**Background**

Plants that assemble heavy machines keep parts in steel racks and move them by forklift. A specialist maker of plant transport equipment, which sells through dealers, needs a low robot that drives under a rack, lifts it and carries it to the line. Dealers install and service it with hand tools. The maker expects to build 200 a year.

**Goals**

- Carry 1,000 kg, with the load's centre up to 0.9 m above the floor.
- Travel at 1.4 m/s or more, and stop from top speed within 1.5 m.
- Lift or lower a rack within 5 s.
- Turn a rack a quarter turn within 4 s while the robot stands still, and hold a rack's heading while the robot turns.
- Run 8 h of mixed work between charges.
- If it dies with its lift down, one person can open it where it stands, reach battery, safety sensors and electronics, and push it away.

**Constraints**

- Racks measure 1,000 by 1,300 mm outside. Four corner feet leave 900 mm clear across and 1,200 mm lengthwise. The flat underside is 340 mm above the floor.
- Keep at least 25 mm between robot and rack when driving under, and 25 mm between feet and floor when carrying. Keep 30 mm free on each side.
- The robot is no longer than the rack.
- Robot mass at most 260 kg.
- Dry indoor halls, 5 to 40 °C. Concrete floors have lips of 5 mm, and dips or twist of 10 mm within the robot's footprint.
- The floor carries code markers, and each rack has a code under its middle.
- Charging is at 48 V docks, which the robot meets with its rear end.
- People walk in the same aisles. ISO 3691-4 applies.

## Design

**What the rack leaves me**

The underside at 340 mm, less 25 mm, leaves 315 mm for the lowered robot. It must then rise far enough to hold the feet 25 mm up. I take a 60 mm stroke, from 311 to 371 mm over the pads. That leaves 29 mm below the rack and 31 mm under its feet. Over bumpers the body is 814 mm wide and 1,164 mm long. Its corners sweep a radius of 658 mm. The feet's inner corners stand 750 mm from the middle, so the robot can turn under a raised rack.

**Grip that grows with the load**

Top speed will be 1.57 m/s. With 0.3 s for reaction, stopping within 1.5 m takes 1.2 m/s². Robot and load weigh about 1,230 kg, so the wheels must hold 1,230 × 1.2 = 1.5 kN.

Two drive wheels in the middle let the robot turn on the spot, with casters at the corners. In a rigid frame a drive wheel hangs free over a 10 mm dip. Springs would have to press with 1.5 / 0.4 = 3.7 kN at a grip of 0.4, but the empty robot weighs only 2.3 kN and would lift off its casters. So I link each drive wheel with the rear caster on its side by a rocker. Its pivot is 170 mm behind the wheel and 230 mm ahead of the caster. The two front casters share a beam that swings on one central pin. The frame then stands on three pivots, and all six wheels bear.

The front axle, 400 mm ahead of the middle, takes 170/570 = 30 % of the weight, or 3.6 kN. The drive wheels take 70 % × 230/400 = 40 %, about 4.9 kN, plus most of the rockers' own weight. Rockers move ±2.5° and the beam ±1.5°, which is 480 × tan 1.5° = 12.6 mm between the front casters. Rubber buffers in bent forks end both motions.

The arms are 15 mm S355. Each wheel stands outside its arm and its caster inside, so their moments on the pin oppose: 2.4 kN × 65 mm − 1.8 kN × 35 mm = 93 N·m. That is about 60 MPa in a 25 mm pin, and 90 MPa with the caster swung outward. The pins are 42CrMo4 with hardened journals in bronze bushes.

Each wheel has a 750 W braked servo motor and a 20:1 wheel reducer: 2.4 × 20 × 0.85 = 41 N·m rated, 120 N·m peak. A ratio of 25:1 would give only 1.26 m/s. On a 5 mm lip the 75 mm casters need 0.58 times their load, 2.1 kN; the drives reach 2 × 120 / 0.1 = 2.4 kN.

**Sixty millimetres in a low body**

The lift raises 1,000 kg and about 56 kg of its own parts, 10.4 kN. A scissor with 400 mm arms folded to 80 mm would need 10.4 × cot 11.5° = 51 kN, and would fill the middle, where cameras must see the floor and the rack's code. Four screws at the corners carry 2.6 kN each and leave the middle open. Trapezoidal screws would hold by themselves, but at 30 % efficiency even 12 mm/s takes 10.4 kN × 0.012 / 0.3 / 0.85 = 490 W.

I choose 25 × 10 mm ball screws and one 400 W servo motor. Its 1.27 N·m through 10:1 and an 18:45 belt step, at 85 % efficiency, gives 27 N·m, and 2π × 27 × 0.9 / 0.01 = 15 kN at 20 mm/s. One steel-cord belt keeps the screws in step. A belt tooth is worth 10/45 = 0.22 mm of height, so shims in steps of 0.05 mm level the nuts. Ball screws run back, with about 0.6 N·m at the motor; its brake holds 2 N·m.

Four 25 mm posts in ball bushings take side loads. Their sockets are the lower stops and their caps the upper ones.

**Turning the rack**

A 450 mm four-point slewing ring takes load and tilt and keeps the middle open. A second 400 W motor drives it at 300:1, limited to 250 N·m and 45°/s. A uniform rack has 1,000 × (1.0² + 1.3²) / 12 = 224 kg·m², so a quarter turn takes about 2.7 s. The motor's brake can put 2 × 50 = 100 N·m on a gearbox for 140 N·m. No cable enters the load plate, so it turns endlessly.

The load plate, lift frame and lift base are 6061 aluminium. In steel the load plate alone would add 34 kg and pass the mass limit.

**Making 200 a year**

The frame is laser-cut and bent steel with tabs in slots, welded. Its pivot seats are bored and its lift supports faced after welding, so weld distortion doesn't reach the screws. The lift plates are laser-cut, then milled. Dowel pairs sit in one hole and one slot: the lift base's dowels are 604 mm apart, and 20 K between steel and aluminium moves them by 0.14 mm, which two round holes would not allow.

Hoods and fascias are vacuum-formed ABS, and front and rear share a tool. Their screws tighten on shoulders or brass inserts, because ABS creeps under a clamped head. Side covers are bent steel.

**Power, sight and wiring**

A 48 V, 40 Ah battery feeds four servo drives, and a converter makes 24 V. The rear charging contacts are dead off the dock. Two 270° safety scanners stand at opposite corners in a slot that runs on into each side cover. A two-channel safety controller reads scanners, bumpers and stop buttons, and is the only supply of the brakes. Cables to the rockers and the lift frame hang in bows that take up the travel.

**Putting it together, and opening it dead**

The lift drive is built on the bench and lowered into the frame. Lift frame, ring, electronics, rockers, casters and covers follow, and the load plate comes last.

Lowered and in line with the robot, that plate hides most of the deck. Under it, hoods and side covers only slide beneath screw heads; every screw that must come out lies beyond its edge. With the hood off, the battery slides out backward after two screws. A scanner follows once the fascia is off. A wheel motor comes out with its rocker. For pushing, 24 V at a service socket supplies the safety controller, which frees the wheel brakes.

**Against the brief**

- Payload: met for lift force, 15 kN against 10.4; with the changes the motor's rated power just covers the 10.4 at 18 mm/s if the screws reach 30 % efficiency, which is to be tested. The frame is to be tested; I estimate 160 MPa in the side walls for a 5 kN slanting blow on a wheel.
- Rack clearances: met on a level floor, with 29 mm above, 31 mm under the feet and 43 mm each side. Missed with drive wheels and rear casters in a 10 mm dip: the rear feet then sink by 10 × 1,050/570 = 18 mm, which leaves 13. Missed by a millimetre too with the front casters on a 5 mm lip: the pads' front edge rises by 5 × 590/570 = 5 mm, which leaves 24 above. To keep 25 in both, the lift must run from 309 to 384 mm; room for that has to be worked out. Length: met, 1,164 mm.
- Speed: met forward, 1.57 m/s; missed laden in reverse, at only 1 m/s. More needs rocker pins further back, unless the buyer says that racks needn't go backward faster; that is still to be asked. Stopping: 1.03 m plus reaction, to be tested.
- Lifting: met, 3 s at rated speed; with the changes 75 / 18 = 4.2 s, if the screws reach that same 30 %. Quarter turn: met, 2.7 s. Holding a heading: met by the turntable up to its 45°/s. The wheels could turn the robot at 1.57 / 0.34 = 4.6 rad/s, or 265°/s, so the drives must be held to 45.
- Dips and twist: met, about 12 mm.
- 5 mm lips: force met, but only at peak torque. They need a grip of 2.1 / 4.4 = 0.48, as driving takes load off the drive wheels; to be tested. At 0.4 a standing robot fails. It must back off and take the lip at 0.3 m/s, where it carries 1,230 × 0.3² / 2 = 55 J for a climb of 3.6 kN × 5 mm = 18 J; that too is to be tested.
- Mass: met as drawn, with 260 kg allowed. My budget is 200 kg, and the pieces add up to nearer 230; what the changes add has to be worked out.
- 8 h: to be tested. The battery allows 1,920 / 8 = 240 W on average, too little for driving laden all the time.
- 48 V docking: contacts are provided; how well the robot lines up is to be tested. Codes: one camera looks down and one up through the open middle; their reading is to be tested too. Access when dead: met in the open with the load plate in line. If the plate stands crosswise, it covers the side covers' upper screws. The plate must then come off first, by its twelve screws from above; at 6.7 dm³ × 2.7 kg/dm³ = 18 kg one person can lift it. Under a rack it is missed: only 56 mm stay above the hoods, so the robot has to be pushed out first; the pushing force is to be tested. Will the buyer accept that?
- Temperature: to be tested. ISO 3691-4: missed at the flanks, the rest to be tested. A wedge beside each flank, which I estimate at 56 mm at most, stays unseen. Each flank needs a safety edge against that. Its place clear of the side cover's screws, a lead that parts when the cover comes off, and an input have to be worked out, as all 18 sockets on top of the safety controller are taken. A carried rack's feet also stand in the scanners' view; what they hide, and how the scanners' fields leave them out, has to be worked out before release.

Two weak spots are my own trade-offs. The lift's only brake is at its motor, so if the belt breaks, the load runs down its 60 mm. Trapezoidal screws must take over, with a 750 W motor that needs more room: 750 × 0.3 × 0.85 / 10.4 = 18 mm/s. And the rockers shorten the base behind the middle to 170 mm. In a reverse stop the frame tips about the pins, 0.1 m up, so the nose gets light at 1,230 × 9.81 × 0.17 / (1,000 × 0.8 + 230 × 0.05) = 2.5 m/s², and at about 1.3 with the load 100 mm too far back, hardly above the normal 1.2. The frame then nods onto the rockers' buffers. Such loads need a gentler ramp. The robot can't feel them, so unless its lift is down, I limit reverse stops and forward starts to 0.6 m/s², and reversing to 1 m/s: 0.3 + 1/1.2 = 1.1 m. If the power fails, the wheel brakes still close at speed, and with the reducers' losses they reach 2 × 3 × 20 / 0.85 / 0.1 / 1,230 = 1.15 m/s². That is close to the 1.3, so it is to be tested.

**A load that can still run down**

The model that follows still lacks the trapezoidal screws with their motor, the longer lift, the flank edges and the limits for reversing, forward starts and turning; its notes still brake every stop at 1.2 m/s². All of them hold up its release, first the screws and the flank edges.

design.py (build123d, millimetres) builds the pieces and their assembly, and ends with product, the parts list, where each made piece names the folder of its shop programs. Part 1 of 5:

FILE: design.py
"""Under-ride rack-lifting robot for 1,000 kg: two drive wheels on rockers, a swing axle, four casters, a four-screw lift and a turntable."""
from functools import cache
from math import acos, asin, atan2, copysign, cos, degrees, hypot, pi, radians, sin, sqrt, tan

from build123d import *


# x runs across, y lengthwise with the front at -y, z up. The lift stands fully raised.
# The rear end is the front end turned half round

# ---- Skin
HALF_W, HALF_L = 400, 575
BOW_R, CORNER_R, CORNER_FLAT = 1625, 40, 8
BOW_ANGLE = degrees(asin((HALF_W - CORNER_R) / hypot(BOW_R - CORNER_R, CORNER_FLAT)) - atan2(CORNER_FLAT, BOW_R - CORNER_R))
BOW_Y = BOW_R - HALF_L
CORNER_X = HALF_W - CORNER_R
CORNER_Y = BOW_Y - (BOW_R - CORNER_R) * cos(radians(BOW_ANGLE)) + CORNER_FLAT * sin(radians(BOW_ANGLE))
SHELL, DRAFT = 3, 1.5
FASCIA_Z, SLOT_Z, HOOD_Z, DECK_Z = 45, 114, 140, 284
BEVEL, BLEND, FASCIA_R = 18, 8, 6
SEAM_Y, SEAM_GAP = 285, 1
WINDOW_W, WINDOW_H, WINDOW_Z = 100, 72, 187
THROAT_W, THROAT_H, FUNNEL_DEPTH, PANE_T = 64, 28, 48, 2
STRIP_H, STRIP_T, STRIP_Z, STRIP_X, STRIP_Y, STRIP_INSET, STRIP_PLAY = 16, 5, 192, 178, 312, 0.9, 0.1
PLINTH_X, PLINTH_Y, PLINTH_R, PLINTH_FLANGE, SLOT_END, SHOULDER_X = 328, 484, 90, 24, 310, 389
SIGHT_X, SIGHT_END, LINER_T, LINER_L, LINER_DEPTHS = 352, 30, 1, 312, (40, 10)  # the slot runs on behind each scanner, which so sees to 7 degrees of its flank
LINER_ANGLE = degrees(atan2(LINER_DEPTHS[0] - LINER_DEPTHS[1], LINER_L))
LINER_REACH, LINER_PLAY, LINER_LEG = 168, 0.2, 37  # the liner runs on to the scanner's head, and shuts the channel by which the fascia passes it
LINER_Z = (SLOT_Z + LINER_PLAY + LINER_T, HOOD_Z - LINER_PLAY - LINER_T)
WELL_X, WELL_W, WELL_H, WELL_Z, WELL_DEPTH, PANEL_T = 183, 182, 46, 76, 15, 3
WELL_ANGLE = degrees(asin(WELL_X / BOW_R))
FITTINGS, FITTING_D, FITTING_BACK = [45 * (k - 1.5) for k in range(4)], 22, 38  # IEC 60947-5-1 holes of 22.3
DISPLAY_X, DISPLAY_Z, DISPLAY_W, DISPLAY_H = 326, 79, 52, 38
SPEAKER_Y, SPEAKER_Z, SPEAKER_W, SPEAKER_H = -355, 80, 56, 38
BUMPER_Z, BUMPER_H, BUMPER_PROUD, BUMPER_JOINT, BUMPER_GAP = 25, 19, 7, 372, 6
COVER_T, DECK_HOLE_R = 1.5, 230

# ---- Frame
GROUND, BASE_T = 25, 5
FLOOR = GROUND + BASE_T
RIM_INSET, RIM_T, RIM_H, RIM_END = 5.5, 3, 18, 105
RIM_X = HALF_W - RIM_INSET
SILL_Z, SILL_SCREWS, SILL_NUT_D, SILL_NUT_L = 37, (-270, -130, 130, 270), 7.1, 8
WALL_X, WALL_T, WALL_TOP, TAIL_TOP = 254, 8, 250, 142
BAY_Y, BULKHEAD_T, BULKHEAD_X = 250, 5, 391
TAB_L, TAB_H, TAB_PLAY, WALL_TAB, BULKHEAD_TAB = 30, 4, 0.3, 200, 220  # walls and bulkheads stand in slots of the base plate
FLANGE_Z, FLANGE_Y, FLANGE_NARROW, FLANGE_WIDE, FLANGE_TO = DECK_Z - SHELL, 312, 283, (205, 322), 352
COVER_PIN, HOOD_PINS, PIN_SLOT = (25, 272), [(side * x, -299) for side in (1, -1) for x in (225, 305)], 8  # under the load plate, covers only slide under screw heads
LUG, LUG_H, LUG_X = 25, 32, 362  # for eye bolts DIN 580 M10, which take the place of the cover screws
LUG_Y = BAY_Y - LUG / 2
TRUNK_HOLES, CAMERA_HOLES, TRUNK_D = [(side * 330, 220) for side in (1, -1)], [(side * 70, 115) for side in (1, -1)], 64
LEDGE, KERB, LEDGE_SEAT = 25, 4, 15  # ledges and corbels are faced up to a kerb, which bears their upper weld
LEDGE_L, LEDGE_BAR, LEDGE_H, LEDGE_Y, LEDGE_PITCH = 90, 30, 25.5, 184, 32  # a face mill of 40 runs out short of the bulkhead
CORBEL_L, CORBEL_BAR, CORBEL_H, CORBEL_X, CORBEL_Z = 36, 15, 13, 100, 50  # the belt runs under them
LEDGE_X, CORBEL_Y = (wall - (LEDGE + KERB) / 2 for wall in (WALL_X, BAY_Y))
HATCH_X, HATCH_Y, HATCH_R, HATCH_GAP, HATCH_T, HATCH_POST = 228, 248, 66, 1, 2, 27
GUTTER_Y, GUTTER_Z, GUTTER_L, GUTTER_W, GUTTER_H, GUTTER_LIP, GUTTER_T, GUTTER_BOLT = 75, 213, 260, 110, 33, 18, 2, (105, 24)
NOSE_X, NOSE_Y, NOSE_T, NOSE_TOP = 148, 375, 5, 139
NOSE_POSTS, POST_L, SOFFIT_T, SOFFIT_INSET = [(side * 185, -470) for side in (1, -1)], 113, 3, 6
SHELF_TAB_X, SHELF_TAB_W, SHELF_TAB_H, SHELF_TAB_Z = 358, 30, 28, 160
FASCIA_SCREWS, INSERT_D, INSERT_HEAD_D, INSERT_HEAD_T = [(205, -469), (-205, -469), (-368, -295)], 8, 13, 2
SOFFIT_Z = FLOOR + POST_L
SHELF_Z = SOFFIT_Z + SOFFIT_T
EARTH_AT, EARTH_T, EARTH_ANGLE = (0, 520), 3, 40

# ---- Running gear
WHEEL_D, WHEEL_W, TRACK = 200, 50, 680
AXLE_Z = WHEEL_D / 2
HUB_D, DRUM_D, HUB_PCD, HUB_SCREWS, HUB_SINK = 185, 126, 148, 8, 7
REDUCER_PILOT, REDUCER_REACH, REDUCER_PCD, REDUCER_SCREWS, WHEEL_RATIO = 104, 17, 124, 8, 20  # the pilot holds the motor off the arm, whatever the plate's thickness
ARM_X, ARM_T, ARM_EYE_R, ARM_NECK, ARM_WAIST, ARM_END = 279, 15, 73, 30, 38, 350
HUB_SEAT = (TRACK - WHEEL_W) / 2 - ARM_X - ARM_T
PIVOT_Y, PIVOT_D, PIVOT_PILOT, PIVOT_FLANGE_D, PIVOT_PCD, PIVOT_SCREWS, ROCK = 170, 25, 30, 76, 56, 6, 2.5  # a rocker follows a bump or dip of 12
ROCKER_BUSH, AXLE_BUSH = (PIVOT_D, 32, 20, 39, 3.5), (30, 38, 25, 46, 4)  # ISO 2795: bore, outside, length, flange and its thickness
BOSS_D, BOSS_L, BUSH_D, BUSH_FLANGE, END_PLAY, KEEPER_T = 50, 50, ROCKER_BUSH[1], ROCKER_BUSH[4], 0.2, 5
PIVOT_FLANGE_T = ARM_X - BUSH_FLANGE - END_PLAY - WALL_X - WALL_T
PIVOT_L = PIVOT_FLANGE_T + BOSS_L + 2 * (BUSH_FLANGE + END_PLAY)
JAW, FORK_T, FORK_REACH, FORK_Y, FORK_L, BUFFER_T, BUFFER_W = 30, 8, 48, 282, 60, 4, 20
WALL_TAIL = FORK_Y + FORK_L / 2
CASTER_X, CASTER_Y, CASTER_H, CASTER_D, CASTER_W, CASTER_TRAIL, CASTER_WELL = 240, 400, 100, 75, 80, 25, 158
CASTER_BOLTS, CASTER_PLATE_W, CASTER_PLATE_L, CASTER_PLATE_T, PAD_T = (50, 30), 124, 84, 6, ARM_T
SWING, AXLE_T, AXLE_PAD_T, AXLE_FORK_X, AXLE_PILOT = 1.5, 15, 10, 110, 35  # the front axle follows a floor that is twisted by 12.5 between its casters
AXLE_LAND, AXLE_EAR_L, AXLE_EARS_W, AXLE_SLOT = 10, 30, 38, 16.2  # the land leaves room for an 8 mm fillet beside the caster's plate
AXLE_STEP = CASTER_X - CASTER_PLATE_W / 2 - AXLE_LAND
TUBE_L = NOSE_Y - BAY_Y
AXLE_FLANGE_T = CASTER_Y - AXLE_T / 2 - NOSE_Y - AXLE_BUSH[4] - END_PLAY
AXLE_PIN_L = AXLE_FLANGE_T + TUBE_L + 2 * (AXLE_BUSH[4] + END_PLAY)

# ---- Lift
STROKE, OVERRUN, LEAD = 60, 1, 10
LIFT_BASE_Z, PLATE_T, SHIM_T = FLOOR + LEDGE_H, 20, 0.5  # each nut's shim is picked from a set of 0.2 to 0.8, in steps of 0.05
LIFT_TOP = LIFT_BASE_Z + PLATE_T
SCREW_AT, SCREW_D, SCREW_TOP, NUT_PCD = (162, 182), 25, 262, 51
BEARING_BORE, BEARING_D, BEARING_W, UNDERCUT_D, UNDERCUT_L = 20, 47, 14, 18.4, 2  # 7204; the journal ends short of the pair, so that the locknut meets the rings
HOUSING_D, HOUSING_H, HOUSING_PILOT, HOUSING_PCD = 86, 28, 56, 72
CAP_T, CAP_SPIGOT, CAP_GAP = 9, 3.5, 0.5  # the cap stands clear of its housing, and so clamps the outer rings
CAP_Z = LIFT_TOP + HOUSING_H + CAP_GAP
BEARING_Z = CAP_Z - CAP_SPIGOT - 2 * BEARING_W
GUIDE_AT, GUIDE_D, GUIDE_PILOT, GUIDE_SEAT = (214, 126), 25, 20, 10
BUSHING_D, BUSHING_L, BUSHING_FLANGE_D, BUSHING_FLANGE_T, BUSHING_PCD, BUSHING_SINK = 40, 59, 62, 8, 51, 11  # LMF25
CARRIER_Z, CARRIER_X, CARRIER_Y, CARRIER_BORE_R = 255, 251, 232, 180
CARRIER_TOP = CARRIER_Z + PLATE_T
BUSHING_Z = CARRIER_TOP - BUSHING_SINK
GUIDE_TOP = BUSHING_Z + BUSHING_FLANGE_T + OVERRUN
STOP_D, STOP_FOOT_D, STOP_FOOT_H, STOP_PCD, STOP_TAP, STOP_SINK, STOP_CAP_T = 42, 56, 18, 42, 14, 7, 6  # both stops meet the bushing's steel sleeve
STOP_TUBE_L = BUSHING_Z + BUSHING_FLANGE_T - BUSHING_L - STROKE - OVERRUN - LIFT_TOP
BELT_PITCH, BELT_W, BELT_T, CORD_HEIGHT = 8, 15, 2.2, 0.686  # HTD 8M
SCREW_GROOVE, MOTOR_GROOVE = (3.6, 2.65, 7, 1), (3.5, 2.7, 11, 0.9)  # for the tooth H8M of ISO 13050: depth, root radius, flank angle and tip radius
SCREW_TEETH, MOTOR_TEETH, LIFT_RATIO = 45, 18, 10
PULLEY_Z, PULLEY_FLANGE, PULLEY_LIP, PULLEY_H, PULLEY_SEAT, SCREW_HUB_H, MOTOR_HUB_H, WASHER_SINK = FLOOR, 2, 2.5, 20, 15, 26, 36, 5.5
SCREW_PULLEY_R, MOTOR_PULLEY_R = (round(teeth * BELT_PITCH / pi / 2 - CORD_HEIGHT, 2) for teeth in (SCREW_TEETH, MOTOR_TEETH))
LIFT_MOTOR_Y, IDLER_Y, IDLER_R = -120, -73, 50  # for a belt of 2304; its cords bear no tighter bend backward
IDLER_X = MOTOR_PULLEY_R + BELT_T + IDLER_R
SLIDE_W, SLIDE_T, SLIDE_TAB_Y, JACK_Y, JACK_Z, JACK_L = 30, 4, -5, -20, LIFT_BASE_Z + 11, 30  # a jack screw draws each idler into the belt
GEARBOX_SINK, LIFT_GEARBOX_L, LIFT_GEARBOX_PCD = 4, 67, 52
FLAG_W, FLAG_H, FLAG_T, FLAG_BOLT, FLAG_TAP = 34, 90, 2, 12, 8
LIMIT_X, LIMIT_Z, LIMIT_HOLE = 150, (CARRIER_TOP - FLAG_H - 1, CARRIER_TOP - STROKE + 1), 15  # the flag covers each sensor until its own end of the stroke; they are set in their holes
MAST_Y, MAST_T, MAST_FEET, CAMERA_Z, CAMERA_BOLT = 20, 3, [(side * 15, 42) for side in (1, -1)], (135, 205), 14

# ---- Turntable
RING_D, RING_H, RING_STEP, RING_RACE_D, RING_OUTER_PCD, RING_INNER_PCD, RING_BOLTS = 450, 46, 10, 408, 430, 388, 12
MODULE, RING_TEETH, PINION_TEETH, BACKLASH, PINION_ANGLE, TURN_RATIO = 3, 120, 20, 0.2, 120, 50
PINION_R = MODULE * (RING_TEETH - PINION_TEETH) / 2
PINION_AT = (PINION_R * cos(radians(PINION_ANGLE)), PINION_R * sin(radians(PINION_ANGLE)))
PINION_BORE, PINION_KEY, PINION_HUB, PINION_W, SHAFT_SHOULDER = 22, 6, 8, 27, 8
TURN_SIZE, TURN_PILOT, TURN_PCD, TURN_WEB, TURN_POCKET_D, ELBOW_Z, ELBOW_L = 76, 70, 85, 6, 102, -90, 64
HOME_ANGLE, HOME_GAP, MARK_L, MARK_W, MARK_DEPTH = 72, 3, 32, 16, 8  # the home sensor sees the inner ring, and drops out over a slot in it
HOME_AT = (RING_INNER_PCD / 2 * cos(radians(HOME_ANGLE)), RING_INNER_PCD / 2 * sin(radians(HOME_ANGLE)))
SPACER_Z = CARRIER_TOP + RING_STEP + RING_H
GUARD_T, GUARD_SCREWS, GUARD_TAP = 8, 6, 10
TABLE_Z, TABLE_T, TABLE_W, TABLE_R = SPACER_Z + PLATE_T, 15, 670, 60
TABLE_L, TABLE_SINK, EYE_D, EYE_PANE_D, EYE_PANE_T = 900, 9, 70, 84, 3
TABLE_POCKETS, TABLE_HOLLOW, POCKET_DEPTH = [(-150, 150, 275, 432, 20), (250, 318, -200, 200, 20)], (55, 172), 10  # from below, between the four arms that carry the pads
RUBBER_AT, RUBBER_W, RUBBER_L, RUBBER_R, RUBBER_T = (240, 345), 130, 150, 20, 5
DOWEL_D, DRILL_ON = 6, 0.6
DOWEL_SLOT_L, DOWEL_SLOT_W = DOWEL_D + 2, DOWEL_D + 0.04  # of two dowels the first places a piece; the second, in a slot that points at the first, only clocks it

# ---- Servo motors: flange, length with brake, spigot, bolt circle, bolt, shaft, shaft length, key
MOTOR_750 = (80, 165, 70, 90, 6, 19, 35, 6)
MOTOR_400 = (60, 130, 50, 70, 5, 14, 30, 5)

# ---- Electrics
SCANNER_AT, SCANNER_W, SCANNER_HEAD_D, SCANNER_BOLT, SCANNER_FOOT_T, SCANNER_FOOT_BOLT = (333, -484), 76, 68, 25, 5, (47, -8)
SEAT_W, SEAT_H, DRIVER_HOLE = 16, RIM_H + 2, 10  # on its seats a scanner slides out over the rim
SCANNER_Z = FLOOR + SEAT_H + SCANNER_FOOT_T
BATTERY_W, BATTERY_L, BATTERY_H, BATTERY_FRONT, BATTERY_PIN, BATTERY_PIN_D = 312, 256, 130, 287, (90, 14), 8  # it slides out backward once the hood is off
BATTERY_Y, BATTERY_SCREWS = BATTERY_FRONT + BATTERY_L / 2, [(side * 168, 470) for side in (1, -1)]
TRAY_X, TRAY_END, TRAY_T, TRAY_LIP, BATTERY_BAY = 150, 452, 2, 24, 178
DRIVE_Y, DRIVE_Z, DRIVE_BOLTS = -188, (200, 105), (45, 40)
COMPUTER_AT, COMPUTER_BOLTS = (-280, -388), (40, 103)
SAFETY_AT, SAFETY_BOLTS = (275, -395), (30, 83)
CONVERTER_AT, CONVERTER_BOLTS = (-268, 375), (78, 30)
CHOPPER_AT, CHOPPER_BOLTS = (0, 344), (78, 22)
CONTACTORS_AT, CONTACTOR_BOLT = [(305, 420), (0, 405)], 33
FUSES_AT, FUSE_BOLT = [(245, 420), (205, 420)], 28
ISOLATOR_AT, ISOLATOR_BOLT, ISOLATOR_KNOB_D, ISOLATOR_KNOB_Z = (262, 480), 41, 36, 235
CHARGE_Y, CHARGE_Z, CHARGE_W, CHARGE_H, CHARGE_L, CHARGE_BOLT, DOCK_T, DOCK_L = 546, WELL_Z, 112, 36, 26, 46, 3, 50
SPEAKER_X, SPEAKER_BOLT = -372, 40
ANTENNAS_AT = [(side * 60, -442) for side in (1, -1)]
SOFFIT_HOLES, SOFFIT_HOLE = [(side * 152, -378) for side in (1, -1)], (100, 150, 30)  # a hand passes them
BOARD_T, BOARD_RISE = 1.6, 7
CONTROL_AT, CONTROL_W, CONTROL_L, CONTROL_BOLTS = (0, -360), 180, 100, (85, 22)
CONTROL_PLUGS = [(x, y) for y in (40, -40) for x in range(-77, 78, 22)]
POWER_AT, POWER_W, POWER_L, POWER_BOLTS = (268, 324), 160, 120, (75, 55)
POWER_STUDS, POWER_PLUGS, POWER_TAPS = [(x, 45) for x in (50, -5, -45, -25)], [(x, -45) for x in range(-45, 56, 25)], [(-65, 20), (-65, -15)]
LIGHT_L, LIGHT_W, LIGHT_BOLT, LIGHT_RISE, LIGHT_INSET = 150, 20, 50, 6, 24
LIGHT_ANGLE, LIGHT_Y = degrees(asin(260 / BOW_R)), -395
BRACKET_L, BRACKET_H, BRACKET_FOOT, BRACKET_T = 120, 58, 16, 2
WINDOW_BOLT, WINDOW_UNIT_L = 22.5, 25
WINDOW_BRACKET_Y = FUNNEL_DEPTH - HALF_L + 2 * PANE_T + WINDOW_UNIT_L

CLEAR = {3: 3.4, 4: 4.5, 5: 5.5, 6: 6.6, 8: 9, 10: 11}  # ISO 273
PITCH = {3: 0.5, 4: 0.7, 5: 0.8, 6: 1, 8: 1.25, 10: 1.5}
SUNK = 2.24  # ISO 10642 head, times the thread
LEAD_IN = 0.5
UP = (Align.CENTER, Align.CENTER, Align.MIN)
DOWN = (Align.CENTER, Align.CENTER, Align.MAX)


def circle_of(d, count, start=0, about=(0, 0)):
    return [(about[0] + d / 2 * cos(radians(start + 360 * k / count)), about[1] + d / 2 * sin(radians(start + 360 * k / count))) for k in range(count)]


def corners(x, y, about=(0, 0)):
    return [(about[0] + sx * x, about[1] + sy * y) for sx, sy in ((1, -1), (-1, -1), (1, 1), (-1, 1))]


def pair(x, y, about=(0, 0)):
    return [(about[0] + side * x, about[1] + side * y) for side in (1, -1)]


def both_ends(points):
    return [(end * x, end * y) for end in (1, -1) for x, y in points]


def raised(points, z):
    return [(x, y, z) for x, y in points]


def holes(d, points):
    """Round holes in the sketch that is open."""
    with Locations(*points):
        Circle(d / 2, mode=Mode.SUBTRACT)


def dowel_angle(dowels):
    """The direction from the second dowel to the first."""
    (x0, y0), (x1, y1) = dowels
    return degrees(atan2(y0 - y1, x0 - x1))


def dowel_seats(dowels):
    """A hole for the first dowel and a slot for the second, in the sketch that is open."""
    holes(DOWEL_D, dowels[:1])
    with Locations(dowels[1]):
        SlotOverall(DOWEL_SLOT_L, DOWEL_SLOT_W, rotation=dowel_angle(dowels), mode=Mode.SUBTRACT)


def tapped(d, depth):
    """A blind thread below each of the open places, with its run-out."""
    Cylinder(d / 2, depth, align=DOWN, mode=Mode.SUBTRACT)
    Cylinder(round(d - PITCH[d], 1) / 2, depth + 3 * PITCH[d], align=DOWN, mode=Mode.SUBTRACT)


def window(x0, x1, y0, y1, r, mode=Mode.SUBTRACT):
    """A rectangle with round corners in the sketch that is open."""
    with Locations(((x0 + x1) / 2, (y0 + y1) / 2)):
        RectangleRounded(abs(x1 - x0), abs(y1 - y0), r, mode=mode) if r else Rectangle(abs(x1 - x0), abs(y1 - y0), mode=mode)


def rounded(points, plane=Plane.XY):
    """An outline through corners (x, y) or (x, y, radius)."""
    turn = sum(a[0] * b[1] - a[1] * b[0] for a, b in zip(points, points[1:] + points[:1]))
    with BuildSketch(plane) as outline:
        Polygon(*[p[:2] for p in (points if turn > 0 else points[::-1])], align=None)
        for x, y, r in (p for p in points if len(p) > 2):
            fillet(outline.vertices().sort_by_distance((x, y, 0))[0], r)
    return outline.sketch


def bent(points, t, r, plane):
    """The section of a bent sheet: one face runs through the points, the metal lies to its left, r is the inside radius."""
    ways = [(Vector(b) - Vector(a)).normalized() for a, b in zip(points, points[1:])]
    near, far = [], []
    for point, before, after in zip(points, ways[:1] + ways, ways + ways[-1:]):
        mitre = Vector(-before.Y - after.Y, before.X + after.X) / (1 + before.dot(after))
        turn = before.cross(after).Z
        near.append((*point, *([r + t * (turn > 0)] if abs(turn) > 1e-6 else [])))
        far.append((point[0] + t * mitre.X, point[1] + t * mitre.Y, *([r + t * (turn < 0)] if abs(turn) > 1e-6 else [])))
    return rounded(near + far[::-1], plane)


def chamfered(line):
    """A turned line of (diameter, z) from corners (diameter, z) or (diameter, z, chamfer); a line starts and ends on a face."""
    out = []
    for k, (d, z, *edge) in enumerate(line):
        if not edge:
            out.append((d, z))
            continue
        for other in (k - 1, k + 1):
            d1, z1 = line[other % len(line)][:2]
            out.append((d + 2 * edge[0] * ((d1 > d) - (d1 < d)), z + edge[0] * ((z1 > z) - (z1 < z))))
    return out


def turned(line):
    """The half section of a round piece about z."""
    return rounded([(d / 2, z) for d, z in chamfered(line)], Plane.XZ)


def seat_edges(part, z, *diameters):
    return [e for e in part.edges().filter_by(GeomType.CIRCLE) if abs(e.arc_center.Z - z) < 1e-6 and any(abs(2 * e.radius - d) < 1e-6 for d in diameters)]


def keyway(d, w):
    """The section of a bore with a DIN 6885 keyway toward +x."""
    with BuildSketch() as bore:
        Circle(d / 2)
        Rectangle(keyway_depth(d, w), w, align=(Align.MIN, Align.CENTER))
    return bore.sketch


def keyway_depth(d, w):
    return d / 2 + w / 2 - 0.2


def gear(teeth, root_r, tip_r, thickness):
    """Involute teeth of 20 degrees, the first on +x."""
    base_r = MODULE * teeth / 2 * cos(radians(20))
    involute = lambda angle: tan(angle) - angle
    half = lambda r: thickness / (MODULE * teeth) + involute(radians(20)) - involute(acos(min(base_r / r, 1)))
    polar = lambda r, angle: (r * cos(angle), r * sin(angle))
    foot = max(base_r, root_r)
    radii = [foot + (tip_r - foot) * (k / 4) ** 1.5 for k in range(5)]
    with BuildLine() as tooth:
        for side in (-1, 1):
            flank = [polar(r, side * half(r)) for r in radii]
            if foot > root_r:
                Line(polar(root_r, side * half(foot)), flank[0])
                Spline(*flank)
            else:
                ThreePointArc(*flank[::2])
        ThreePointArc(*[polar(tip_r, side * half(tip_r)) for side in (-1, 0, 1)])
        ThreePointArc(*[polar(root_r, angle) for angle in (half(foot), pi / teeth, 2 * pi / teeth - half(foot))])
    return Face(Wire([edge.rotate(Axis.Z, 360 * k / teeth) for k in range(teeth) for edge in tooth.edges()]))


def groove(r, depth, root_r, angle, tip_r):
    """Of an HTD groove on +x: the middles of its root and of the tip toward +y, and the normal of the flank between them."""
    along, normal = Vector(1, 0).rotate(Axis.Z, angle), Vector(0, 1).rotate(Axis.Z, angle)
    root = Vector(r - depth + root_r, 0)
    beside = root + normal * (root_r + tip_r)
    flank = sqrt(beside.dot(along) ** 2 - beside.length ** 2 + (r - tip_r) ** 2) - beside.dot(along)
    return root, beside + along * flank, normal


def belt_teeth(teeth, r, shape):
    """The section of an HTD pulley."""
    (root, tip, normal), (depth, root_r, _, tip_r) = groove(r, *shape), shape
    foot, shoulder, crest = root + normal * root_r, tip - normal * tip_r, tip.normalized() * r
    opposite = lambda point: Vector(point.X, -point.Y)
    with BuildLine() as tooth:
        ThreePointArc(opposite(foot), (r - depth, 0), foot)
        mirror([Line(foot, shoulder), TangentArc(shoulder, crest, tangent=shoulder - foot)], Plane.XZ)
        ThreePointArc(crest, Vector(r, 0).rotate(Axis.Z, 180 / teeth), opposite(crest).rotate(Axis.Z, 360 / teeth))
    return Face(Wire([edge.rotate(Axis.Z, 360 * k / teeth) for k in range(teeth) for edge in tooth.edges()]))


# ======== Skin

def on_bow(angle, inset=0):
    return (BOW_R - inset) * sin(radians(angle)), BOW_Y - (BOW_R - inset) * cos(radians(angle))


def on_corner(angle, inset=0):
    return CORNER_X + (CORNER_R - inset) * sin(radians(angle)), CORNER_Y - (CORNER_R - inset) * cos(radians(angle))


@cache
def plan(inset=0, z=0):
    """The robot's outline from above, drawn in by inset."""
    with BuildSketch(Plane.XY.offset(z)) as outline:
        with BuildLine():
            x, y = on_bow(BOW_ANGLE, inset)
            ThreePointArc((-x, y), on_bow(0, inset), (x, y))
            corner = [Line((x, y), on_corner(BOW_ANGLE, inset)), ThreePointArc(*[on_corner(angle, inset) for angle in (BOW_ANGLE, 45, 90)])]
            mirror(corner, Plane.YZ)
            mirror(about=Plane.XZ)
            for side in (1, -1):
                Line((side * (HALF_W - inset), CORNER_Y), (side * (HALF_W - inset), -CORNER_Y))
        make_face()
    return outline.sketch if outline.face().normal_at().Z > 0 else Sketch([-outline.sketch.face()])


def ahead_of(y):
    """The plane that keeps what lies in front of -y."""
    return Plane.XZ.offset(y)


@cache
def hood_body(inset=0, below=0):
    """The solid upper body, or the room inside it."""
    with BuildPart() as body:
        extrude(plan(inset - below * tan(radians(DRAFT)), HOOD_Z - below), DECK_Z - inset - HOOD_Z + below, taper=DRAFT)
        chamfer(body.edges().group_by(Axis.Z)[-1], BEVEL - inset * (2 - sqrt(2)))
        levels = body.edges().filter_by(Plane.XY).group_by(Axis.Z)
        fillet(levels[-1] + levels[-2], BLEND - inset)
    return body.part


@cache
def fascia_body(inset=0, below=0):
    """The solid lower body with the plinth that backs the scanner slot, or the room inside them."""
    side = lambda shoulder: [(PLINTH_X - inset, inset - PLINTH_Y, PLINTH_R - inset), (PLINTH_X - inset, inset - SLOT_END, 10 + inset),
                             (shoulder - inset, inset - SLOT_END, 12 - inset), (shoulder - inset, 0, 12)]
    with BuildPart() as body:
        extrude(plan(inset - below * tan(radians(DRAFT)), FASCIA_Z - below), SLOT_Z - inset - FASCIA_Z + below, taper=DRAFT)
        fillet(body.edges().group_by(Axis.Z)[-1], FASCIA_R - inset)
        extrude(rounded(side(SIGHT_X) + [(-x, y, r) for x, y, r in side(SHOULDER_X)[::-1]], Plane.XY.offset(SLOT_Z - inset)), SOFFIT_Z - SLOT_Z, taper=DRAFT)
        fillet(body.edges().group_by(Axis.Z)[-1], FASCIA_R - inset)
        slot_floor = body.faces().filter_by(Plane.XY).sort_by(Axis.Z)[1]
        fillet(slot_floor.inner_wires()[0].edges(), 1.5 + inset)
    return body.part


KNOB_AT, KNOB_HOLE = (-ISOLATOR_AT[0], ISOLATOR_KNOB_Z), ISOLATOR_KNOB_D + 4
PIN_SLOT_END = HOOD_PINS[0][1] - 1


@cache
def hood():
    """Slides under four screw heads at its seam, and is held by two screws beyond the load plate.
    All six are shoulder screws, which tighten on steel; their seats are faced to the shoulders' length."""
    with BuildPart() as shell:
        add(hood_body())
        add(hood_body(SHELL, 10), mode=Mode.SUBTRACT)
        split(bisect_by=ahead_of(SEAM_Y))
        with BuildSketch(ahead_of(HALF_L)):
            with Locations(*pair(STRIP_X + HALF_W / 2, 0, (0, STRIP_Z))):
                SlotOverall(HALF_W, STRIP_H)
        extrude(amount=-(HALF_L + CORNER_Y + CORNER_R), mode=Mode.SUBTRACT)
        with BuildSketch(Plane.YZ):
            with Locations(((CORNER_Y - STRIP_Y) / 2, STRIP_Z)):
                SlotOverall(-CORNER_Y - STRIP_Y, STRIP_H)
        extrude(amount=HALF_W, both=True, mode=Mode.SUBTRACT)
        with BuildSketch(Plane.XY.offset(DECK_Z)):
            with Locations(*[(x, -SEAM_Y) for x, _ in HOOD_PINS]):
                SlotCenterToCenter(-2 * (PIN_SLOT_END + SEAM_Y), PIN_SLOT, rotation=90)
        extrude(amount=-SHELL, mode=Mode.SUBTRACT)
        with Locations(*raised(NOSE_POSTS, DECK_Z)):
            Hole(PIN_SLOT / 2, 2 * SHELL)
    return shell.part


@cache
def make_front_hood():
    with BuildPart() as front:
        add(hood())
        with BuildSketch(ahead_of(HALF_L)):
            window(-WINDOW_W / 2, WINDOW_W / 2, WINDOW_Z - WINDOW_H / 2, WINDOW_Z + WINDOW_H / 2, 4, Mode.ADD)
        extrude(amount=-20, mode=Mode.SUBTRACT)
    return front.part


@cache
def make_rear_hood():
    with BuildPart() as rear:
        add(hood())
        with BuildSketch(ahead_of(HALF_L)):
            with Locations(KNOB_AT):
                Circle(KNOB_HOLE / 2)
        extrude(amount=-40, mode=Mode.SUBTRACT)
    return rear.part


FASCIA_BAY = (PLINTH_FLANGE - PLINTH_X, PLINTH_X - PLINTH_FLANGE, PLINTH_FLANGE - PLINTH_Y, 0, PLINTH_R - PLINTH_FLANGE)
WELL_WINDOWS = [(side * WELL_X - WELL_W / 2, side * WELL_X + WELL_W / 2, WELL_Z - WELL_H / 2, WELL_Z + WELL_H / 2, 4) for side in (-1, 1)]
DISPLAY_WINDOW = (DISPLAY_X - DISPLAY_W / 2, DISPLAY_X + DISPLAY_W / 2, DISPLAY_Z - DISPLAY_H / 2, DISPLAY_Z + DISPLAY_H / 2, 4)
SPEAKER_WINDOW = (SPEAKER_Y - SPEAKER_W / 2, SPEAKER_Y + SPEAKER_W / 2, SPEAKER_Z - SPEAKER_H / 2, SPEAKER_Z + SPEAKER_H / 2, 6)
CHARGE_WINDOW = (-CHARGE_W / 2 - 2, CHARGE_W / 2 + 2, CHARGE_Z - CHARGE_H / 2 - 2, CHARGE_Z + CHARGE_H / 2 + 2, 6)
SCANNER_HOLE = SCANNER_HEAD_D + 4
CHANNEL_L = -SEAM_Y - SCANNER_AT[1] + SCANNER_HOLE
CHANNEL_AT = (SCANNER_AT[0], SCANNER_AT[1] + (CHANNEL_L - SCANNER_HOLE) / 2)
POST_NOTCHES = [(side * (BATTERY_SCREWS[0][0] - 7), side * (NOSE_POSTS[0][0] + 7), NOSE_POSTS[0][1] - 6, NOSE_POSTS[0][1] + 24, 5) for side in (1, -1)]


@cache
def fascia():
    """Hangs under its shelf on three brass inserts. Without their screws it slides straight off, past posts and scanner."""
    with BuildPart() as shell:
        add(fascia_body())
        add(fascia_body(SHELL, 10), mode=Mode.SUBTRACT)
        split(bisect_by=ahead_of(SEAM_Y))
        with BuildSketch(Plane.XY.offset(SOFFIT_Z)):
            for opening in (FASCIA_BAY, *POST_NOTCHES):
                window(*opening, Mode.ADD)
        extrude(amount=-SHELL - 2, mode=Mode.SUBTRACT)
        with Locations(*raised(FASCIA_SCREWS, SOFFIT_Z)):
            Hole(INSERT_D / 2, SHELL + 1)
        with BuildSketch(Plane.XY.offset(SLOT_Z - SHELL - 1)):
            with Locations(CHANNEL_AT):
                SlotOverall(CHANNEL_L, SCANNER_HOLE, rotation=90)
        extrude(amount=SOFFIT_Z, mode=Mode.SUBTRACT)
        with BuildSketch(ahead_of(HALF_L)):
            window(*WELL_WINDOWS[0], Mode.ADD)
            window(*DISPLAY_WINDOW, Mode.ADD)
        extrude(amount=-60, mode=Mode.SUBTRACT)
    return shell.part


@cache
def make_front_fascia():
    with BuildPart() as front:
        add(fascia())
        with BuildSketch(ahead_of(HALF_L)):
            window(*WELL_WINDOWS[1], Mode.ADD)
        extrude(amount=-60, mode=Mode.SUBTRACT)
        with BuildSketch(Plane.YZ.offset(-HALF_W)):
            window(*SPEAKER_WINDOW, Mode.ADD)
        extrude(amount=10, mode=Mode.SUBTRACT)
    return front.part


@cache
def make_rear_fascia():
    with BuildPart() as rear:
        add(fascia())
        with BuildSketch(ahead_of(HALF_L)):
            window(*CHARGE_WINDOW, Mode.ADD)
        extrude(amount=-20, mode=Mode.SUBTRACT)
    return rear.part


FLANGE_BACK, FUNNEL_WALL = 9.5, 3


@cache
def make_button_panel():
    """A sunk panel for four fittings. Its flange follows the inside of the fascia; z points outward from the skin."""
    with BuildPart() as panel:
        with BuildSketch(Plane.XY.offset(-FLANGE_BACK)):
            RectangleRounded(WELL_W + 16, WELL_H + 9, 6)
        extrude(amount=FLANGE_BACK, taper=1)
        with BuildSketch(Plane.XY.offset(-FLANGE_BACK)):
            RectangleRounded(WELL_W + 7, WELL_H + 6, 6)
        extrude(amount=FLANGE_BACK - WELL_DEPTH - PANEL_T, taper=1)
        with BuildSketch():
            RectangleRounded(WELL_W + 2, WELL_H + 1, 4)
        extrude(amount=-WELL_DEPTH, taper=1, mode=Mode.SUBTRACT)
        with Locations(*[(x, 0, -WELL_DEPTH) for x in FITTINGS]):
            Hole((FITTING_D + 0.3) / 2)
        add(ahead_of(HALF_L).shift_origin((0, -HALF_L, WELL_Z)).location.inverse() * fascia_body(SHELL), mode=Mode.INTERSECT)
    return panel.part


@cache
def make_funnel():
    """Shades the depth camera."""
    with BuildPart() as funnel:
        with BuildSketch(Plane.XY.offset(-FLANGE_BACK)):
            RectangleRounded(WINDOW_W + 20, WINDOW_H + 8, 6)
        extrude(amount=FLANGE_BACK - SHELL, taper=1)
        for grow, mode in ((FUNNEL_WALL, Mode.ADD), (0, Mode.SUBTRACT)):
            with BuildSketch(Plane.XY.offset(-SHELL)):
                RectangleRounded(WINDOW_W + 2 * grow + 1, WINDOW_H + 2 * grow + 1, 4 + grow)
            with BuildSketch(Plane.XY.offset(-FUNNEL_DEPTH)):
                RectangleRounded(THROAT_W + 2 * grow, THROAT_H + 2 * grow, 4 + grow)
            loft(mode=mode)
        add(ahead_of(HALF_L).shift_origin((0, -HALF_L, WINDOW_Z)).location.inverse() * hood_body(SHELL), mode=Mode.INTERSECT)
    return funnel.part


@cache
def make_window_pane():
    """Black acrylic that passes the depth camera's infrared."""
    with BuildPart() as pane:
        with BuildSketch():
            RectangleRounded(THROAT_W + 2 * FUNNEL_WALL, THROAT_H + 2 * FUNNEL_WALL, 4 + FUNNEL_WALL)
        extrude(amount=PANE_T)
    return pane.part


DISPLAY_PANE_W, DISPLAY_PANE_H = DISPLAY_W + 12, DISPLAY_H + 8
DISPLAY_INSET = SHELL + (DISPLAY_Z - FASCIA_Z) * tan(radians(DRAFT)) + DISPLAY_PANE_W ** 2 / (8 * BOW_R) + PANE_T


@cache
def make_display_pane():
    """Smoked acrylic, which shuts the window in front of a scanner's display."""
    with BuildPart() as pane:
        with BuildSketch():
            RectangleRounded(DISPLAY_PANE_W, DISPLAY_PANE_H, 5)
        extrude(amount=PANE_T)
    return pane.part


DIFFUSER_FROM = degrees(asin((STRIP_X + 0.6) / BOW_R))
DIFFUSER_TO = STRIP_Y + 0.4


@cache
def make_diffuser():
    """An opal strip, bent hot round the corner. z = 0 is its middle."""
    h = STRIP_H - 2 * STRIP_PLAY
    start = Plane((*on_bow(DIFFUSER_FROM), 0), x_dir=(cos(radians(DIFFUSER_FROM)), sin(radians(DIFFUSER_FROM)), 0),
                  z_dir=(sin(radians(DIFFUSER_FROM)), -cos(radians(DIFFUSER_FROM)), 0))
    end = Plane((HALF_W, -DIFFUSER_TO, 0), x_dir=(0, -1, 0), z_dir=(1, 0, 0))
    with BuildPart() as strip:
        extrude(plan(STRIP_INSET, -h / 2), h)
        extrude(plan(STRIP_INSET + STRIP_T, -h / 2), h, mode=Mode.SUBTRACT)
        for tip in (start, end):
            split(bisect_by=Plane(tip.from_local_coords((-1, 0, 0)), z_dir=tip.x_dir))
        for tip in (start, end):
            with BuildSketch(tip):
                Rectangle(h, 2 * h)
                holes(h, [(h / 2, 0)])
            extrude(amount=-2 * STRIP_T, mode=Mode.SUBTRACT)
    return strip.part


@cache
def make_side_cover():
    x, top = RIM_X + COVER_T, FLANGE_Z + COVER_T
    with BuildPart() as cover:
        section = bent([(x, GROUND), (x, top - BEVEL), (x - BEVEL, top), (SEAM_GAP / 2, top)], COVER_T, BLEND - COVER_T, Plane.XZ)
        extrude(section, SEAM_Y - SEAM_GAP, both=True)
        with Locations((0, 0, top)):
            Hole(DECK_HOLE_R, 2 * COVER_T)
        with BuildSketch(Plane.XY.offset(top)):
            with Locations(*pair(0, COVER_PIN[1])):
                SlotCenterToCenter(2 * (COVER_PIN[0] + 1), PIN_SLOT)
            with Locations(*pair(0, LUG_Y, (LUG_X, 0))):
                Circle(CLEAR[10] / 2)
        extrude(amount=-COVER_T, mode=Mode.SUBTRACT)
        with BuildSketch(Plane.YZ.offset(x)):
            with Locations(*[(y, SILL_Z) for y in SILL_SCREWS]):
                Circle(3)
            window(-HALF_L, SIGHT_END, *LINER_Z, 3, Mode.ADD)
        extrude(amount=-COVER_T, mode=Mode.SUBTRACT)
    return cover.part


@cache
def make_slot_liner():
    """A tapered channel that shuts the slot behind the scanner's beam. y runs along its floor from the cover's edge, x toward the cover."""
    (deep, shallow), (low, high) = LINER_DEPTHS, LINER_Z
    with BuildPart() as liner:
        extrude(bent([(deep, low), (0, low), (0, high), (LINER_LEG, high)], LINER_T, LINER_T, Plane.XZ.offset(LINER_REACH)), LINER_REACH + LINER_L, dir=(0, 1, 0))
        extrude(rounded([(deep, 0), (deep + 1, 0), (deep + 1, LINER_L), (shallow, LINER_L)]), DECK_Z, mode=Mode.SUBTRACT)
    return liner.part


RUBBING_T, RUBBING_H, RUBBING_R, RUBBING_HOLE = 10, 2 * (SILL_Z - GROUND), 2, 11


@cache
def make_rubbing_strip():
    with BuildPart() as strip:
        with BuildSketch(Plane.YZ):
            with Locations((SILL_Z, RUBBING_T / 2)):
                RectangleRounded(RUBBING_H, RUBBING_T, RUBBING_R)
        extrude(amount=SEAM_Y - SEAM_GAP, both=True)
        with Locations(*[(y, SILL_Z, RUBBING_T) for y in SILL_SCREWS]):
            Hole(RUBBING_HOLE / 2)
    return strip.part


@cache
def bumper_ring():
    """z = 0 is the middle of its height."""
    with BuildPart() as ring:
        extrude(plan(-BUMPER_PROUD, -BUMPER_H / 2), BUMPER_H)
        fillet(ring.edges().filter_by(Plane.XY), 5)
        extrude(plan(RIM_INSET, -BUMPER_H / 2), BUMPER_H, mode=Mode.SUBTRACT)
        split(bisect_by=ahead_of(SEAM_Y + SEAM_GAP))
    return ring.part


@cache
def make_end_bumper():
    with BuildPart() as edge:
        add(bumper_ring())
        Box(2 * BUMPER_JOINT, 4 * HALF_L, 2 * BUMPER_H, mode=Mode.INTERSECT)
    return edge.part


@cache
def make_corner_bumper():
    with BuildPart() as edge:
        add(bumper_ring())
        split(bisect_by=Plane.YZ.offset(BUMPER_JOINT + BUMPER_GAP))
    return edge.part


# ======== Frame

CASTERS = corners(CASTER_X, CASTER_Y)
LEDGES, LEDGE_SCREWS = corners(LEDGE_X, LEDGE_Y), pair(0, LEDGE_PITCH)
CORBELS = corners(CORBEL_X, CORBEL_Y)
SCANNER_EARS = pair(SCANNER_FOOT_BOLT[0], 0, (0, SCANNER_FOOT_BOLT[1]))
EAR_SCREWS = [(SCANNER_AT[0] + x, SCANNER_AT[1] + y) for x, y in SCANNER_EARS]
LOWER_POSTS = both_ends(NOSE_POSTS) + BATTERY_SCREWS
BASE_M5 = LOWER_POSTS + [EARTH_AT]
BASE_M4 = pair(0, SPEAKER_BOLT, (SPEAKER_X, SPEAKER_Y)) + corners(*CHOPPER_BOLTS, CHOPPER_AT) + pair(CONTACTOR_BOLT, 0, CONTACTORS_AT[1])


@cache
def make_base_plate():
    with BuildPart() as plate:
        with BuildSketch():
            add(plan(RIM_INSET))
            for side in (1, -1):
                window(side * (WALL_X + WALL_T + 8), side * 2 * HALF_W, -92, 92, 12)
            holes(CASTER_WELL, CASTERS)
            window(-HATCH_X, HATCH_X, -HATCH_Y, HATCH_Y, HATCH_R)  # the lift's belt, 5.6 thick, passes between this edge and the pulleys
            with Locations(*corners(WALL_X + WALL_T / 2, WALL_TAB)):
                Rectangle(WALL_T + 2 * TAB_PLAY, TAB_L + TAB_PLAY, mode=Mode.SUBTRACT)
            with Locations(*corners(BULKHEAD_TAB, BAY_Y + BULKHEAD_T / 2)):
                Rectangle(TAB_L + TAB_PLAY, BULKHEAD_T + 2 * TAB_PLAY, mode=Mode.SUBTRACT)
            holes(10, LEDGES + [at for ledge in LEDGES for at in pair(0, LEDGE_PITCH, ledge)])  # the welded ledges are drilled through these, with short tools
            holes(5, BASE_M5)
            holes(4, BASE_M4)
        extrude(amount=BASE_T)
    return plate.part


DRIVE_SCREWS = [at for z in DRIVE_Z for at in corners(*DRIVE_BOLTS, (DRIVE_Y, z))]
GUTTER_SCREWS = pair(GUTTER_BOLT[0], 0, (GUTTER_Y, GUTTER_Z + GUTTER_BOLT[1]))
PIVOT_AT = (PIVOT_Y, AXLE_Z)


@cache
def make_side_wall():
    """Carries a rocker's pin and cools two servo drives. x is the robot's y, y its height."""
    with BuildPart() as wall:
        with BuildSketch():
            window(-BAY_Y, BAY_Y, FLOOR, WALL_TOP, 0, Mode.ADD)
            add(rounded([(0, FLOOR), (FORK_Y, FLOOR), (WALL_TAIL, 2 * FLOOR, 8), (WALL_TAIL, TAIL_TOP, 8), (0, TAIL_TOP)]))
            with Locations(*pair(WALL_TAB, 0, (0, FLOOR))):
                Rectangle(TAB_L, 2 * TAB_H)
            add(rounded([(-54, 44, 8), (54, 44, 8), (54, 210, 16), (-112, 210, 16), (-112, 78, 16), (-54, 78, 8)]), mode=Mode.SUBTRACT)
            window(85, 225, 168, 225, 16)
            holes(PIVOT_PILOT, [PIVOT_AT])
            holes(8, circle_of(PIVOT_PCD, PIVOT_SCREWS, 0, PIVOT_AT))
            holes(4, DRIVE_SCREWS + GUTTER_SCREWS)
        extrude(amount=WALL_T)
        chamfer([edge for z in (0, WALL_T) for edge in seat_edges(wall.part, z, PIVOT_PILOT)], LEAD_IN)
    return wall.part


FLANGE_PINS = HOOD_PINS + pair(COVER_PIN[0], 0, (0, -COVER_PIN[1]))
SHELF_TABS = pair(SHELF_TAB_X, 0, (0, SHELF_TAB_Z))

@cache
def bulkhead():
    """A cross wall whose top flange carries hood and side covers."""
    with BuildPart() as wall:
        section = bent([(-BAY_Y, FLOOR), (-BAY_Y, FLANGE_Z), (-FLANGE_Y, FLANGE_Z)], BULKHEAD_T, BULKHEAD_T, Plane.YZ)
        extrude(section, BULKHEAD_X, both=True)
        for side in (1, -1):
            relief = FLANGE_Z - 3 * BULKHEAD_T
            trim = [(FLANGE_TO, relief), (BULKHEAD_X - 20, relief), (BULKHEAD_X, relief - 20), (HALF_W, relief - 20), (HALF_W, DECK_Z), (FLANGE_TO, DECK_Z)]
            extrude(rounded([(side * x, z) for x, z in trim], Plane.XZ), HALF_L, mode=Mode.SUBTRACT)
        with BuildSketch(Plane.XY.offset(FLANGE_Z)):
            for x0, x1 in ((-HALF_W, -FLANGE_WIDE[1]), (-FLANGE_WIDE[0], FLANGE_WIDE[0]), (FLANGE_WIDE[1], HALF_W)):
                window(x0, x1, -HALF_L, -FLANGE_NARROW, 8, Mode.ADD)
            with Locations(*FLANGE_PINS):
                Circle(5 / 2)
        extrude(amount=-BULKHEAD_T, mode=Mode.SUBTRACT)
        with BuildSketch(ahead_of(BAY_Y)):
            with Locations(*pair(BULKHEAD_TAB, 0, (0, FLOOR))):
                Rectangle(TAB_L, 2 * TAB_H)
        extrude(amount=BULKHEAD_T)
        with BuildSketch(ahead_of(BAY_Y)):
            with Locations(*TRUNK_HOLES):
                Circle(TRUNK_D / 2)
            with Locations(*SHELF_TABS):
                Circle(5 / 2)
        extrude(amount=BULKHEAD_T, mode=Mode.SUBTRACT)
    return wall.part


@cache
def make_front_bulkhead():
    with BuildPart() as wall:
        add(bulkhead())
        with BuildSketch(ahead_of(BAY_Y)):
            with Locations(*CAMERA_HOLES):
                Circle(TRUNK_D / 2)
            with Locations(*[(LIMIT_X, z) for z in LIMIT_Z]):
                Circle(LIMIT_HOLE / 2)
            with Locations((0, AXLE_Z)):
                Circle(BOSS_D / 2)
            window(-220, 120, 165, 240, 16, Mode.ADD)
            window(-375, -280, 50, 135, 16, Mode.ADD)
            window(280, 375, 50, 95, 16, Mode.ADD)
            window(SIGHT_X - 2, 2 * HALF_W, SLOT_Z - 4, HOOD_Z + 4, 4, Mode.ADD)
        extrude(amount=BULKHEAD_T, mode=Mode.SUBTRACT)
    return wall.part


@cache
def make_rear_bulkhead():
    with BuildPart() as wall:
        add(bulkhead())
        with BuildSketch(ahead_of(BAY_Y)):
            for side in (1, -1):
                window(side * WALL_X, side * 2 * HALF_W, 0, TAIL_TOP, 0, Mode.ADD)
                window(side * 25, side * 215, 105, 240, 20, Mode.ADD)
        extrude(amount=BULKHEAD_T, mode=Mode.SUBTRACT)
    return wall.part


@cache
def make_lifting_lug():
    with BuildPart() as lug:
        Box(LUG, LUG, LUG_H, align=UP)
        Hole(10 / 2)
    return lug.part


def faced_bar(length, bar, seat, bores):
    """A seat for the lift base. Its holes stand on the y axis, its kerb toward +x."""
    with BuildPart() as block:
        with BuildSketch():
            window((KERB - LEDGE) / 2, (KERB + LEDGE) / 2, -length / 2, length / 2, 0, Mode.ADD)
            for d, points in bores:
                holes(d, points)
        extrude(amount=bar)
        with Locations((0, 0, seat)):
            Box(LEDGE - KERB, length, bar, align=UP, mode=Mode.SUBTRACT)
    return block.part


@cache
def make_ledge():
    return faced_bar(LEDGE_L, LEDGE_BAR, LEDGE_H, [(8, LEDGE_SCREWS), (DOWEL_D, [(0, 0)])])


@cache
def make_corbel():
    """Stands on a bulkhead, so that a ball screw has a support on either side."""
    return faced_bar(CORBEL_L, CORBEL_BAR, CORBEL_H, [(8, [(0, 0)])])


@cache
def make_nose_wall():
    """Carries the front axle's tube, and leads its load to the ends of the side walls."""
    x, y = WALL_X + WALL_T / 2, BAY_Y + BULKHEAD_T
    flank = Vector(x - NOSE_X, NOSE_Y - y).normalized()
    end = Vector(NOSE_X, -NOSE_Y) + flank * ((NOSE_Y - y - NOSE_T * flank.X) / flank.Y)
    with BuildPart() as wall:
        section = bent([(-end.X, end.Y), (-NOSE_X, -NOSE_Y), (NOSE_X, -NOSE_Y), (end.X, end.Y)], NOSE_T, NOSE_T, Plane.XY.offset(FLOOR))
        extrude(section, NOSE_TOP - FLOOR, dir=(0, 0, 1))
        with BuildSketch(ahead_of(NOSE_Y)):
            with Locations((0, AXLE_Z)):
                Circle(BOSS_D / 2)
        extrude(amount=-NOSE_T, mode=Mode.SUBTRACT)
    return wall.part


@cache
def make_stop_fork():
    """A channel that ends the swing of a rocker or of the front axle both ways. Its back lies on x = 0."""
    h = JAW + FORK_T
    with BuildPart() as fork:
        extrude(bent([(FORK_REACH, h), (0, h), (0, -h), (FORK_REACH, -h)], FORK_T, FORK_T, Plane.XZ), FORK_L / 2, both=True)
    return fork.part


@cache
def make_gutter():
    """Keeps the harness off a drive wheel. x = 0 lies on the side wall."""
    with BuildPart() as gutter:
        extrude(bent([(0, GUTTER_H), (0, 0), (GUTTER_W, 0), (GUTTER_W, GUTTER_LIP)], GUTTER_T, GUTTER_T, Plane.XZ), GUTTER_L / 2, both=True)
        with BuildSketch(Plane.YZ):
            with Locations(*pair(GUTTER_BOLT[0], 0, (0, GUTTER_BOLT[1]))):
                Circle(CLEAR[4] / 2)
        extrude(amount=GUTTER_T, mode=Mode.SUBTRACT)
        with BuildSketch():
            with Locations((GUTTER_W / 2, 0)):
                with GridLocations(35, 110, 3, 3):
                    SlotOverall(12, 4, rotation=90)  # for cable ties
        extrude(amount=GUTTER_T, mode=Mode.SUBTRACT)
    return gutter.part


LEAD_HOLE_D, LEAD_Z = 8, 39


@cache
def make_rim():
    """Stiffens the base plate's edge, and carries bumpers and side covers."""
    with BuildPart() as rim:
        extrude(plan(RIM_INSET, FLOOR), RIM_H)
        extrude(plan(RIM_INSET + RIM_T, FLOOR), RIM_H, mode=Mode.SUBTRACT)
        split(bisect_by=ahead_of(RIM_END))
        with BuildSketch(Plane.YZ):
            with Locations(*[(y, SILL_Z) for y in SILL_SCREWS]):
                Circle(SILL_NUT_D / 2)
        extrude(amount=HALF_W, both=True, mode=Mode.SUBTRACT)
        with BuildSketch(Plane.XZ):
            with Locations((0, LEAD_Z)):
                Circle(LEAD_HOLE_D / 2)
        extrude(amount=HALF_L, mode=Mode.SUBTRACT)
    return rim.part


TRAY_FROM, BATTERY_PINS = BATTERY_FRONT + 5, pair(BATTERY_PIN[0], 0, (0, BATTERY_PIN[1]))


@cache
def make_battery_tray():
    """A stand whose top is level with the soffit. The battery's two pins go into its lip."""
    with BuildPart() as tray:
        legs = bent([(TRAY_X, FLOOR), (TRAY_X, SHELF_Z), (-TRAY_X, SHELF_Z), (-TRAY_X, FLOOR)], TRAY_T, TRAY_T, Plane.XZ.offset(-TRAY_FROM))
        extrude(legs, TRAY_END - TRAY_FROM, dir=(0, 1, 0))
        extrude(bent([(TRAY_FROM + 5, SHELF_Z), (BATTERY_FRONT, SHELF_Z), (BATTERY_FRONT, SHELF_Z + TRAY_LIP)], TRAY_T, TRAY_T, Plane.YZ), TRAY_X - 30, both=True)
        with BuildSketch(Plane.XY.offset(SHELF_Z)):
            window(30 - TRAY_X, TRAY_X - 30, TRAY_FROM + 16, TRAY_END - 18, 12, Mode.ADD)
        extrude(amount=-TRAY_T, mode=Mode.SUBTRACT)
        with BuildSketch(Plane.YZ):
            window(TRAY_FROM + 25, TRAY_END - 25, FLOOR + 20, SHELF_Z - 24, 15, Mode.ADD)
        extrude(amount=TRAY_X, both=True, mode=Mode.SUBTRACT)
        with BuildSketch(Plane.XZ.offset(-BATTERY_FRONT)):
            with Locations(*[(x, SHELF_Z + z) for x, z in BATTERY_PINS]):
                Circle(BATTERY_PIN_D / 2 + 0.25)
        extrude(amount=TRAY_T, mode=Mode.SUBTRACT)
    return tray.part


CHARGE_SCREWS = pair(CHARGE_BOLT, 0, (0, CHARGE_Z))


@cache
def make_dock_bracket():
    """Takes the charger's push from the contacts into the base plate."""
    x = CHARGE_W / 2 + 2 * DOCK_T
    with BuildPart() as bracket:
        section = bent([(x, CHARGE_Y - DOCK_L), (x, CHARGE_Y), (-x, CHARGE_Y), (-x, CHARGE_Y - DOCK_L)], DOCK_T, DOCK_T, Plane.XY.offset(FLOOR))
        extrude(section, CHARGE_Z + CHARGE_H / 2 + 6 - FLOOR, dir=(0, 0, 1))
        with BuildSketch(Plane.XZ.offset(-CHARGE_Y)):
            window(12 - CHARGE_BOLT, CHARGE_BOLT - 12, CHARGE_Z - 11, CHARGE_Z + 11, 4, Mode.ADD)
            with Locations(*CHARGE_SCREWS):
                Circle(6 / 2)
        extrude(amount=DOCK_T, mode=Mode.SUBTRACT)
    return bracket.part


FRONT_STUDS = corners(*SAFETY_BOLTS, SAFETY_AT) + corners(*COMPUTER_BOLTS, COMPUTER_AT)
REAR_STUDS = [*corners(*CONVERTER_BOLTS, CONVERTER_AT), *pair(CONTACTOR_BOLT, 0, CONTACTORS_AT[0]),
              *[at for fuse in FUSES_AT for at in pair(0, FUSE_BOLT, fuse)], *pair(ISOLATOR_BOLT, 0, ISOLATOR_AT)]
CONTROL_POSTS = corners(*CONTROL_BOLTS, CONTROL_AT) + pair(0, CONTROL_BOLTS[1], CONTROL_AT)
POWER_POSTS = corners(*POWER_BOLTS, POWER_AT)
STANDOFF_D = 4.2


def soffit(end):
    """The slot's ceiling, which is also the shelf for the electrics; end is -1 in front and 1 at the rear.
    It stands on the nose posts, and its two tabs are screwed to the bulkhead."""
    wall = BAY_Y + BULKHEAD_T
    edge = wall + 2 * SOFFIT_T + 1
    here = lambda points: [(-end * x, -end * y) for x, y in points]
    tab = bent([(end * edge, 0), (end * wall, 0), (end * wall, SHELF_TAB_H)][::-end], SOFFIT_T, SOFFIT_T, Plane.YZ)
    with BuildPart() as shelf:
        with BuildSketch():
            add(plan(SOFFIT_INSET))
            window(-HALF_W, HALF_W, end * edge, end * HALF_L, 0, Mode.INTERSECT)
            holes(6, here(NOSE_POSTS + FASCIA_SCREWS))
            holes(DRIVER_HOLE, here(EAR_SCREWS))
        extrude(amount=SOFFIT_T)
        for x, _ in SHELF_TABS:
            extrude(Pos(x, 0, 0) * tab, SHELF_TAB_W / 2, both=True)
        with BuildSketch(Plane.XZ.offset(-end * wall)):
            with Locations(*[(x, z - SOFFIT_Z) for x, z in SHELF_TABS]):
                Circle(6 / 2)
        extrude(amount=SOFFIT_T, both=True, mode=Mode.SUBTRACT)
    return shelf.part


@cache
def make_front_soffit():
    with BuildPart() as shelf:
        add(soffit(-1))
        with BuildSketch():
            with Locations(*SOFFIT_HOLES):
                RectangleRounded(*SOFFIT_HOLE)
            for d, points in ((12.5, ANTENNAS_AT), (4, FRONT_STUDS), (STANDOFF_D, CONTROL_POSTS)):
                with Locations(*points):
                    Circle(d / 2)
        extrude(amount=SOFFIT_T, mode=Mode.SUBTRACT)
    return shelf.part


@cache
def make_rear_soffit():
    with BuildPart() as shelf:
        add(soffit(1))
        with BuildSketch():
            window(-BATTERY_BAY, BATTERY_BAY, 0, TRAY_END + 3, 6, Mode.ADD)
            for d, points in ((6, BATTERY_SCREWS), (4, REAR_STUDS), (STANDOFF_D, POWER_POSTS)):
                with Locations(*points):
                    Circle(d / 2)
        extrude(amount=SOFFIT_T, mode=Mode.SUBTRACT)
    return shelf.part


@cache
def make_bracket():
    """Stands on a soffit and holds a light board or the depth camera. It faces -y."""
    with BuildPart() as bracket:
        extrude(bent([(0, BRACKET_H), (0, 0), (BRACKET_FOOT, 0)], BRACKET_T, BRACKET_T, Plane.YZ), BRACKET_L / 2, both=True)
        with BuildSketch(Plane.XZ):
            with Locations(*pair(LIGHT_BOLT, 0, (0, STRIP_Z - SHELF_Z))):
                Circle(STANDOFF_D / 2)
            with Locations(*pair(WINDOW_BOLT, 0, (0, WINDOW_Z - SHELF_Z))):
                Circle(CLEAR[3] / 2)
        extrude(amount=-BRACKET_T, mode=Mode.SUBTRACT)
    return bracket.part


SCANNER_SCREWS = corners(SCANNER_BOLT, SCANNER_BOLT)


@cache
def make_scanner_seat():
    with BuildPart() as seat:
        Box(SEAT_W, SEAT_W, SEAT_H, align=UP)
        Hole(5 / 2)
    return seat.part


@cache
def make_scanner_foot():
    """With the fascia off it slides out with its scanner, after two screws that are reached through the shelf."""
    with BuildPart() as foot:
        with BuildSketch():
            RectangleRounded(SCANNER_W - 8, SCANNER_W - 8, 12)
            SlotCenterPoint((0, SCANNER_FOOT_BOLT[1]), SCANNER_FOOT_BOLT, SEAT_W)
            holes(40, [(0, 0)])
            holes(CLEAR[5], SCANNER_EARS)
        extrude(amount=SCANNER_FOOT_T)
        with Locations(*[Pos(x, y) * Rot(180, 0, 0) for x, y in SCANNER_SCREWS]):
            CounterSinkHole(CLEAR[4] / 2, SUNK * 4 / 2, counter_sink_angle=90)
    return foot.part


# ======== Running gear

REDUCER_HOLES = circle_of(REDUCER_PCD, REDUCER_SCREWS, 180 / REDUCER_SCREWS)
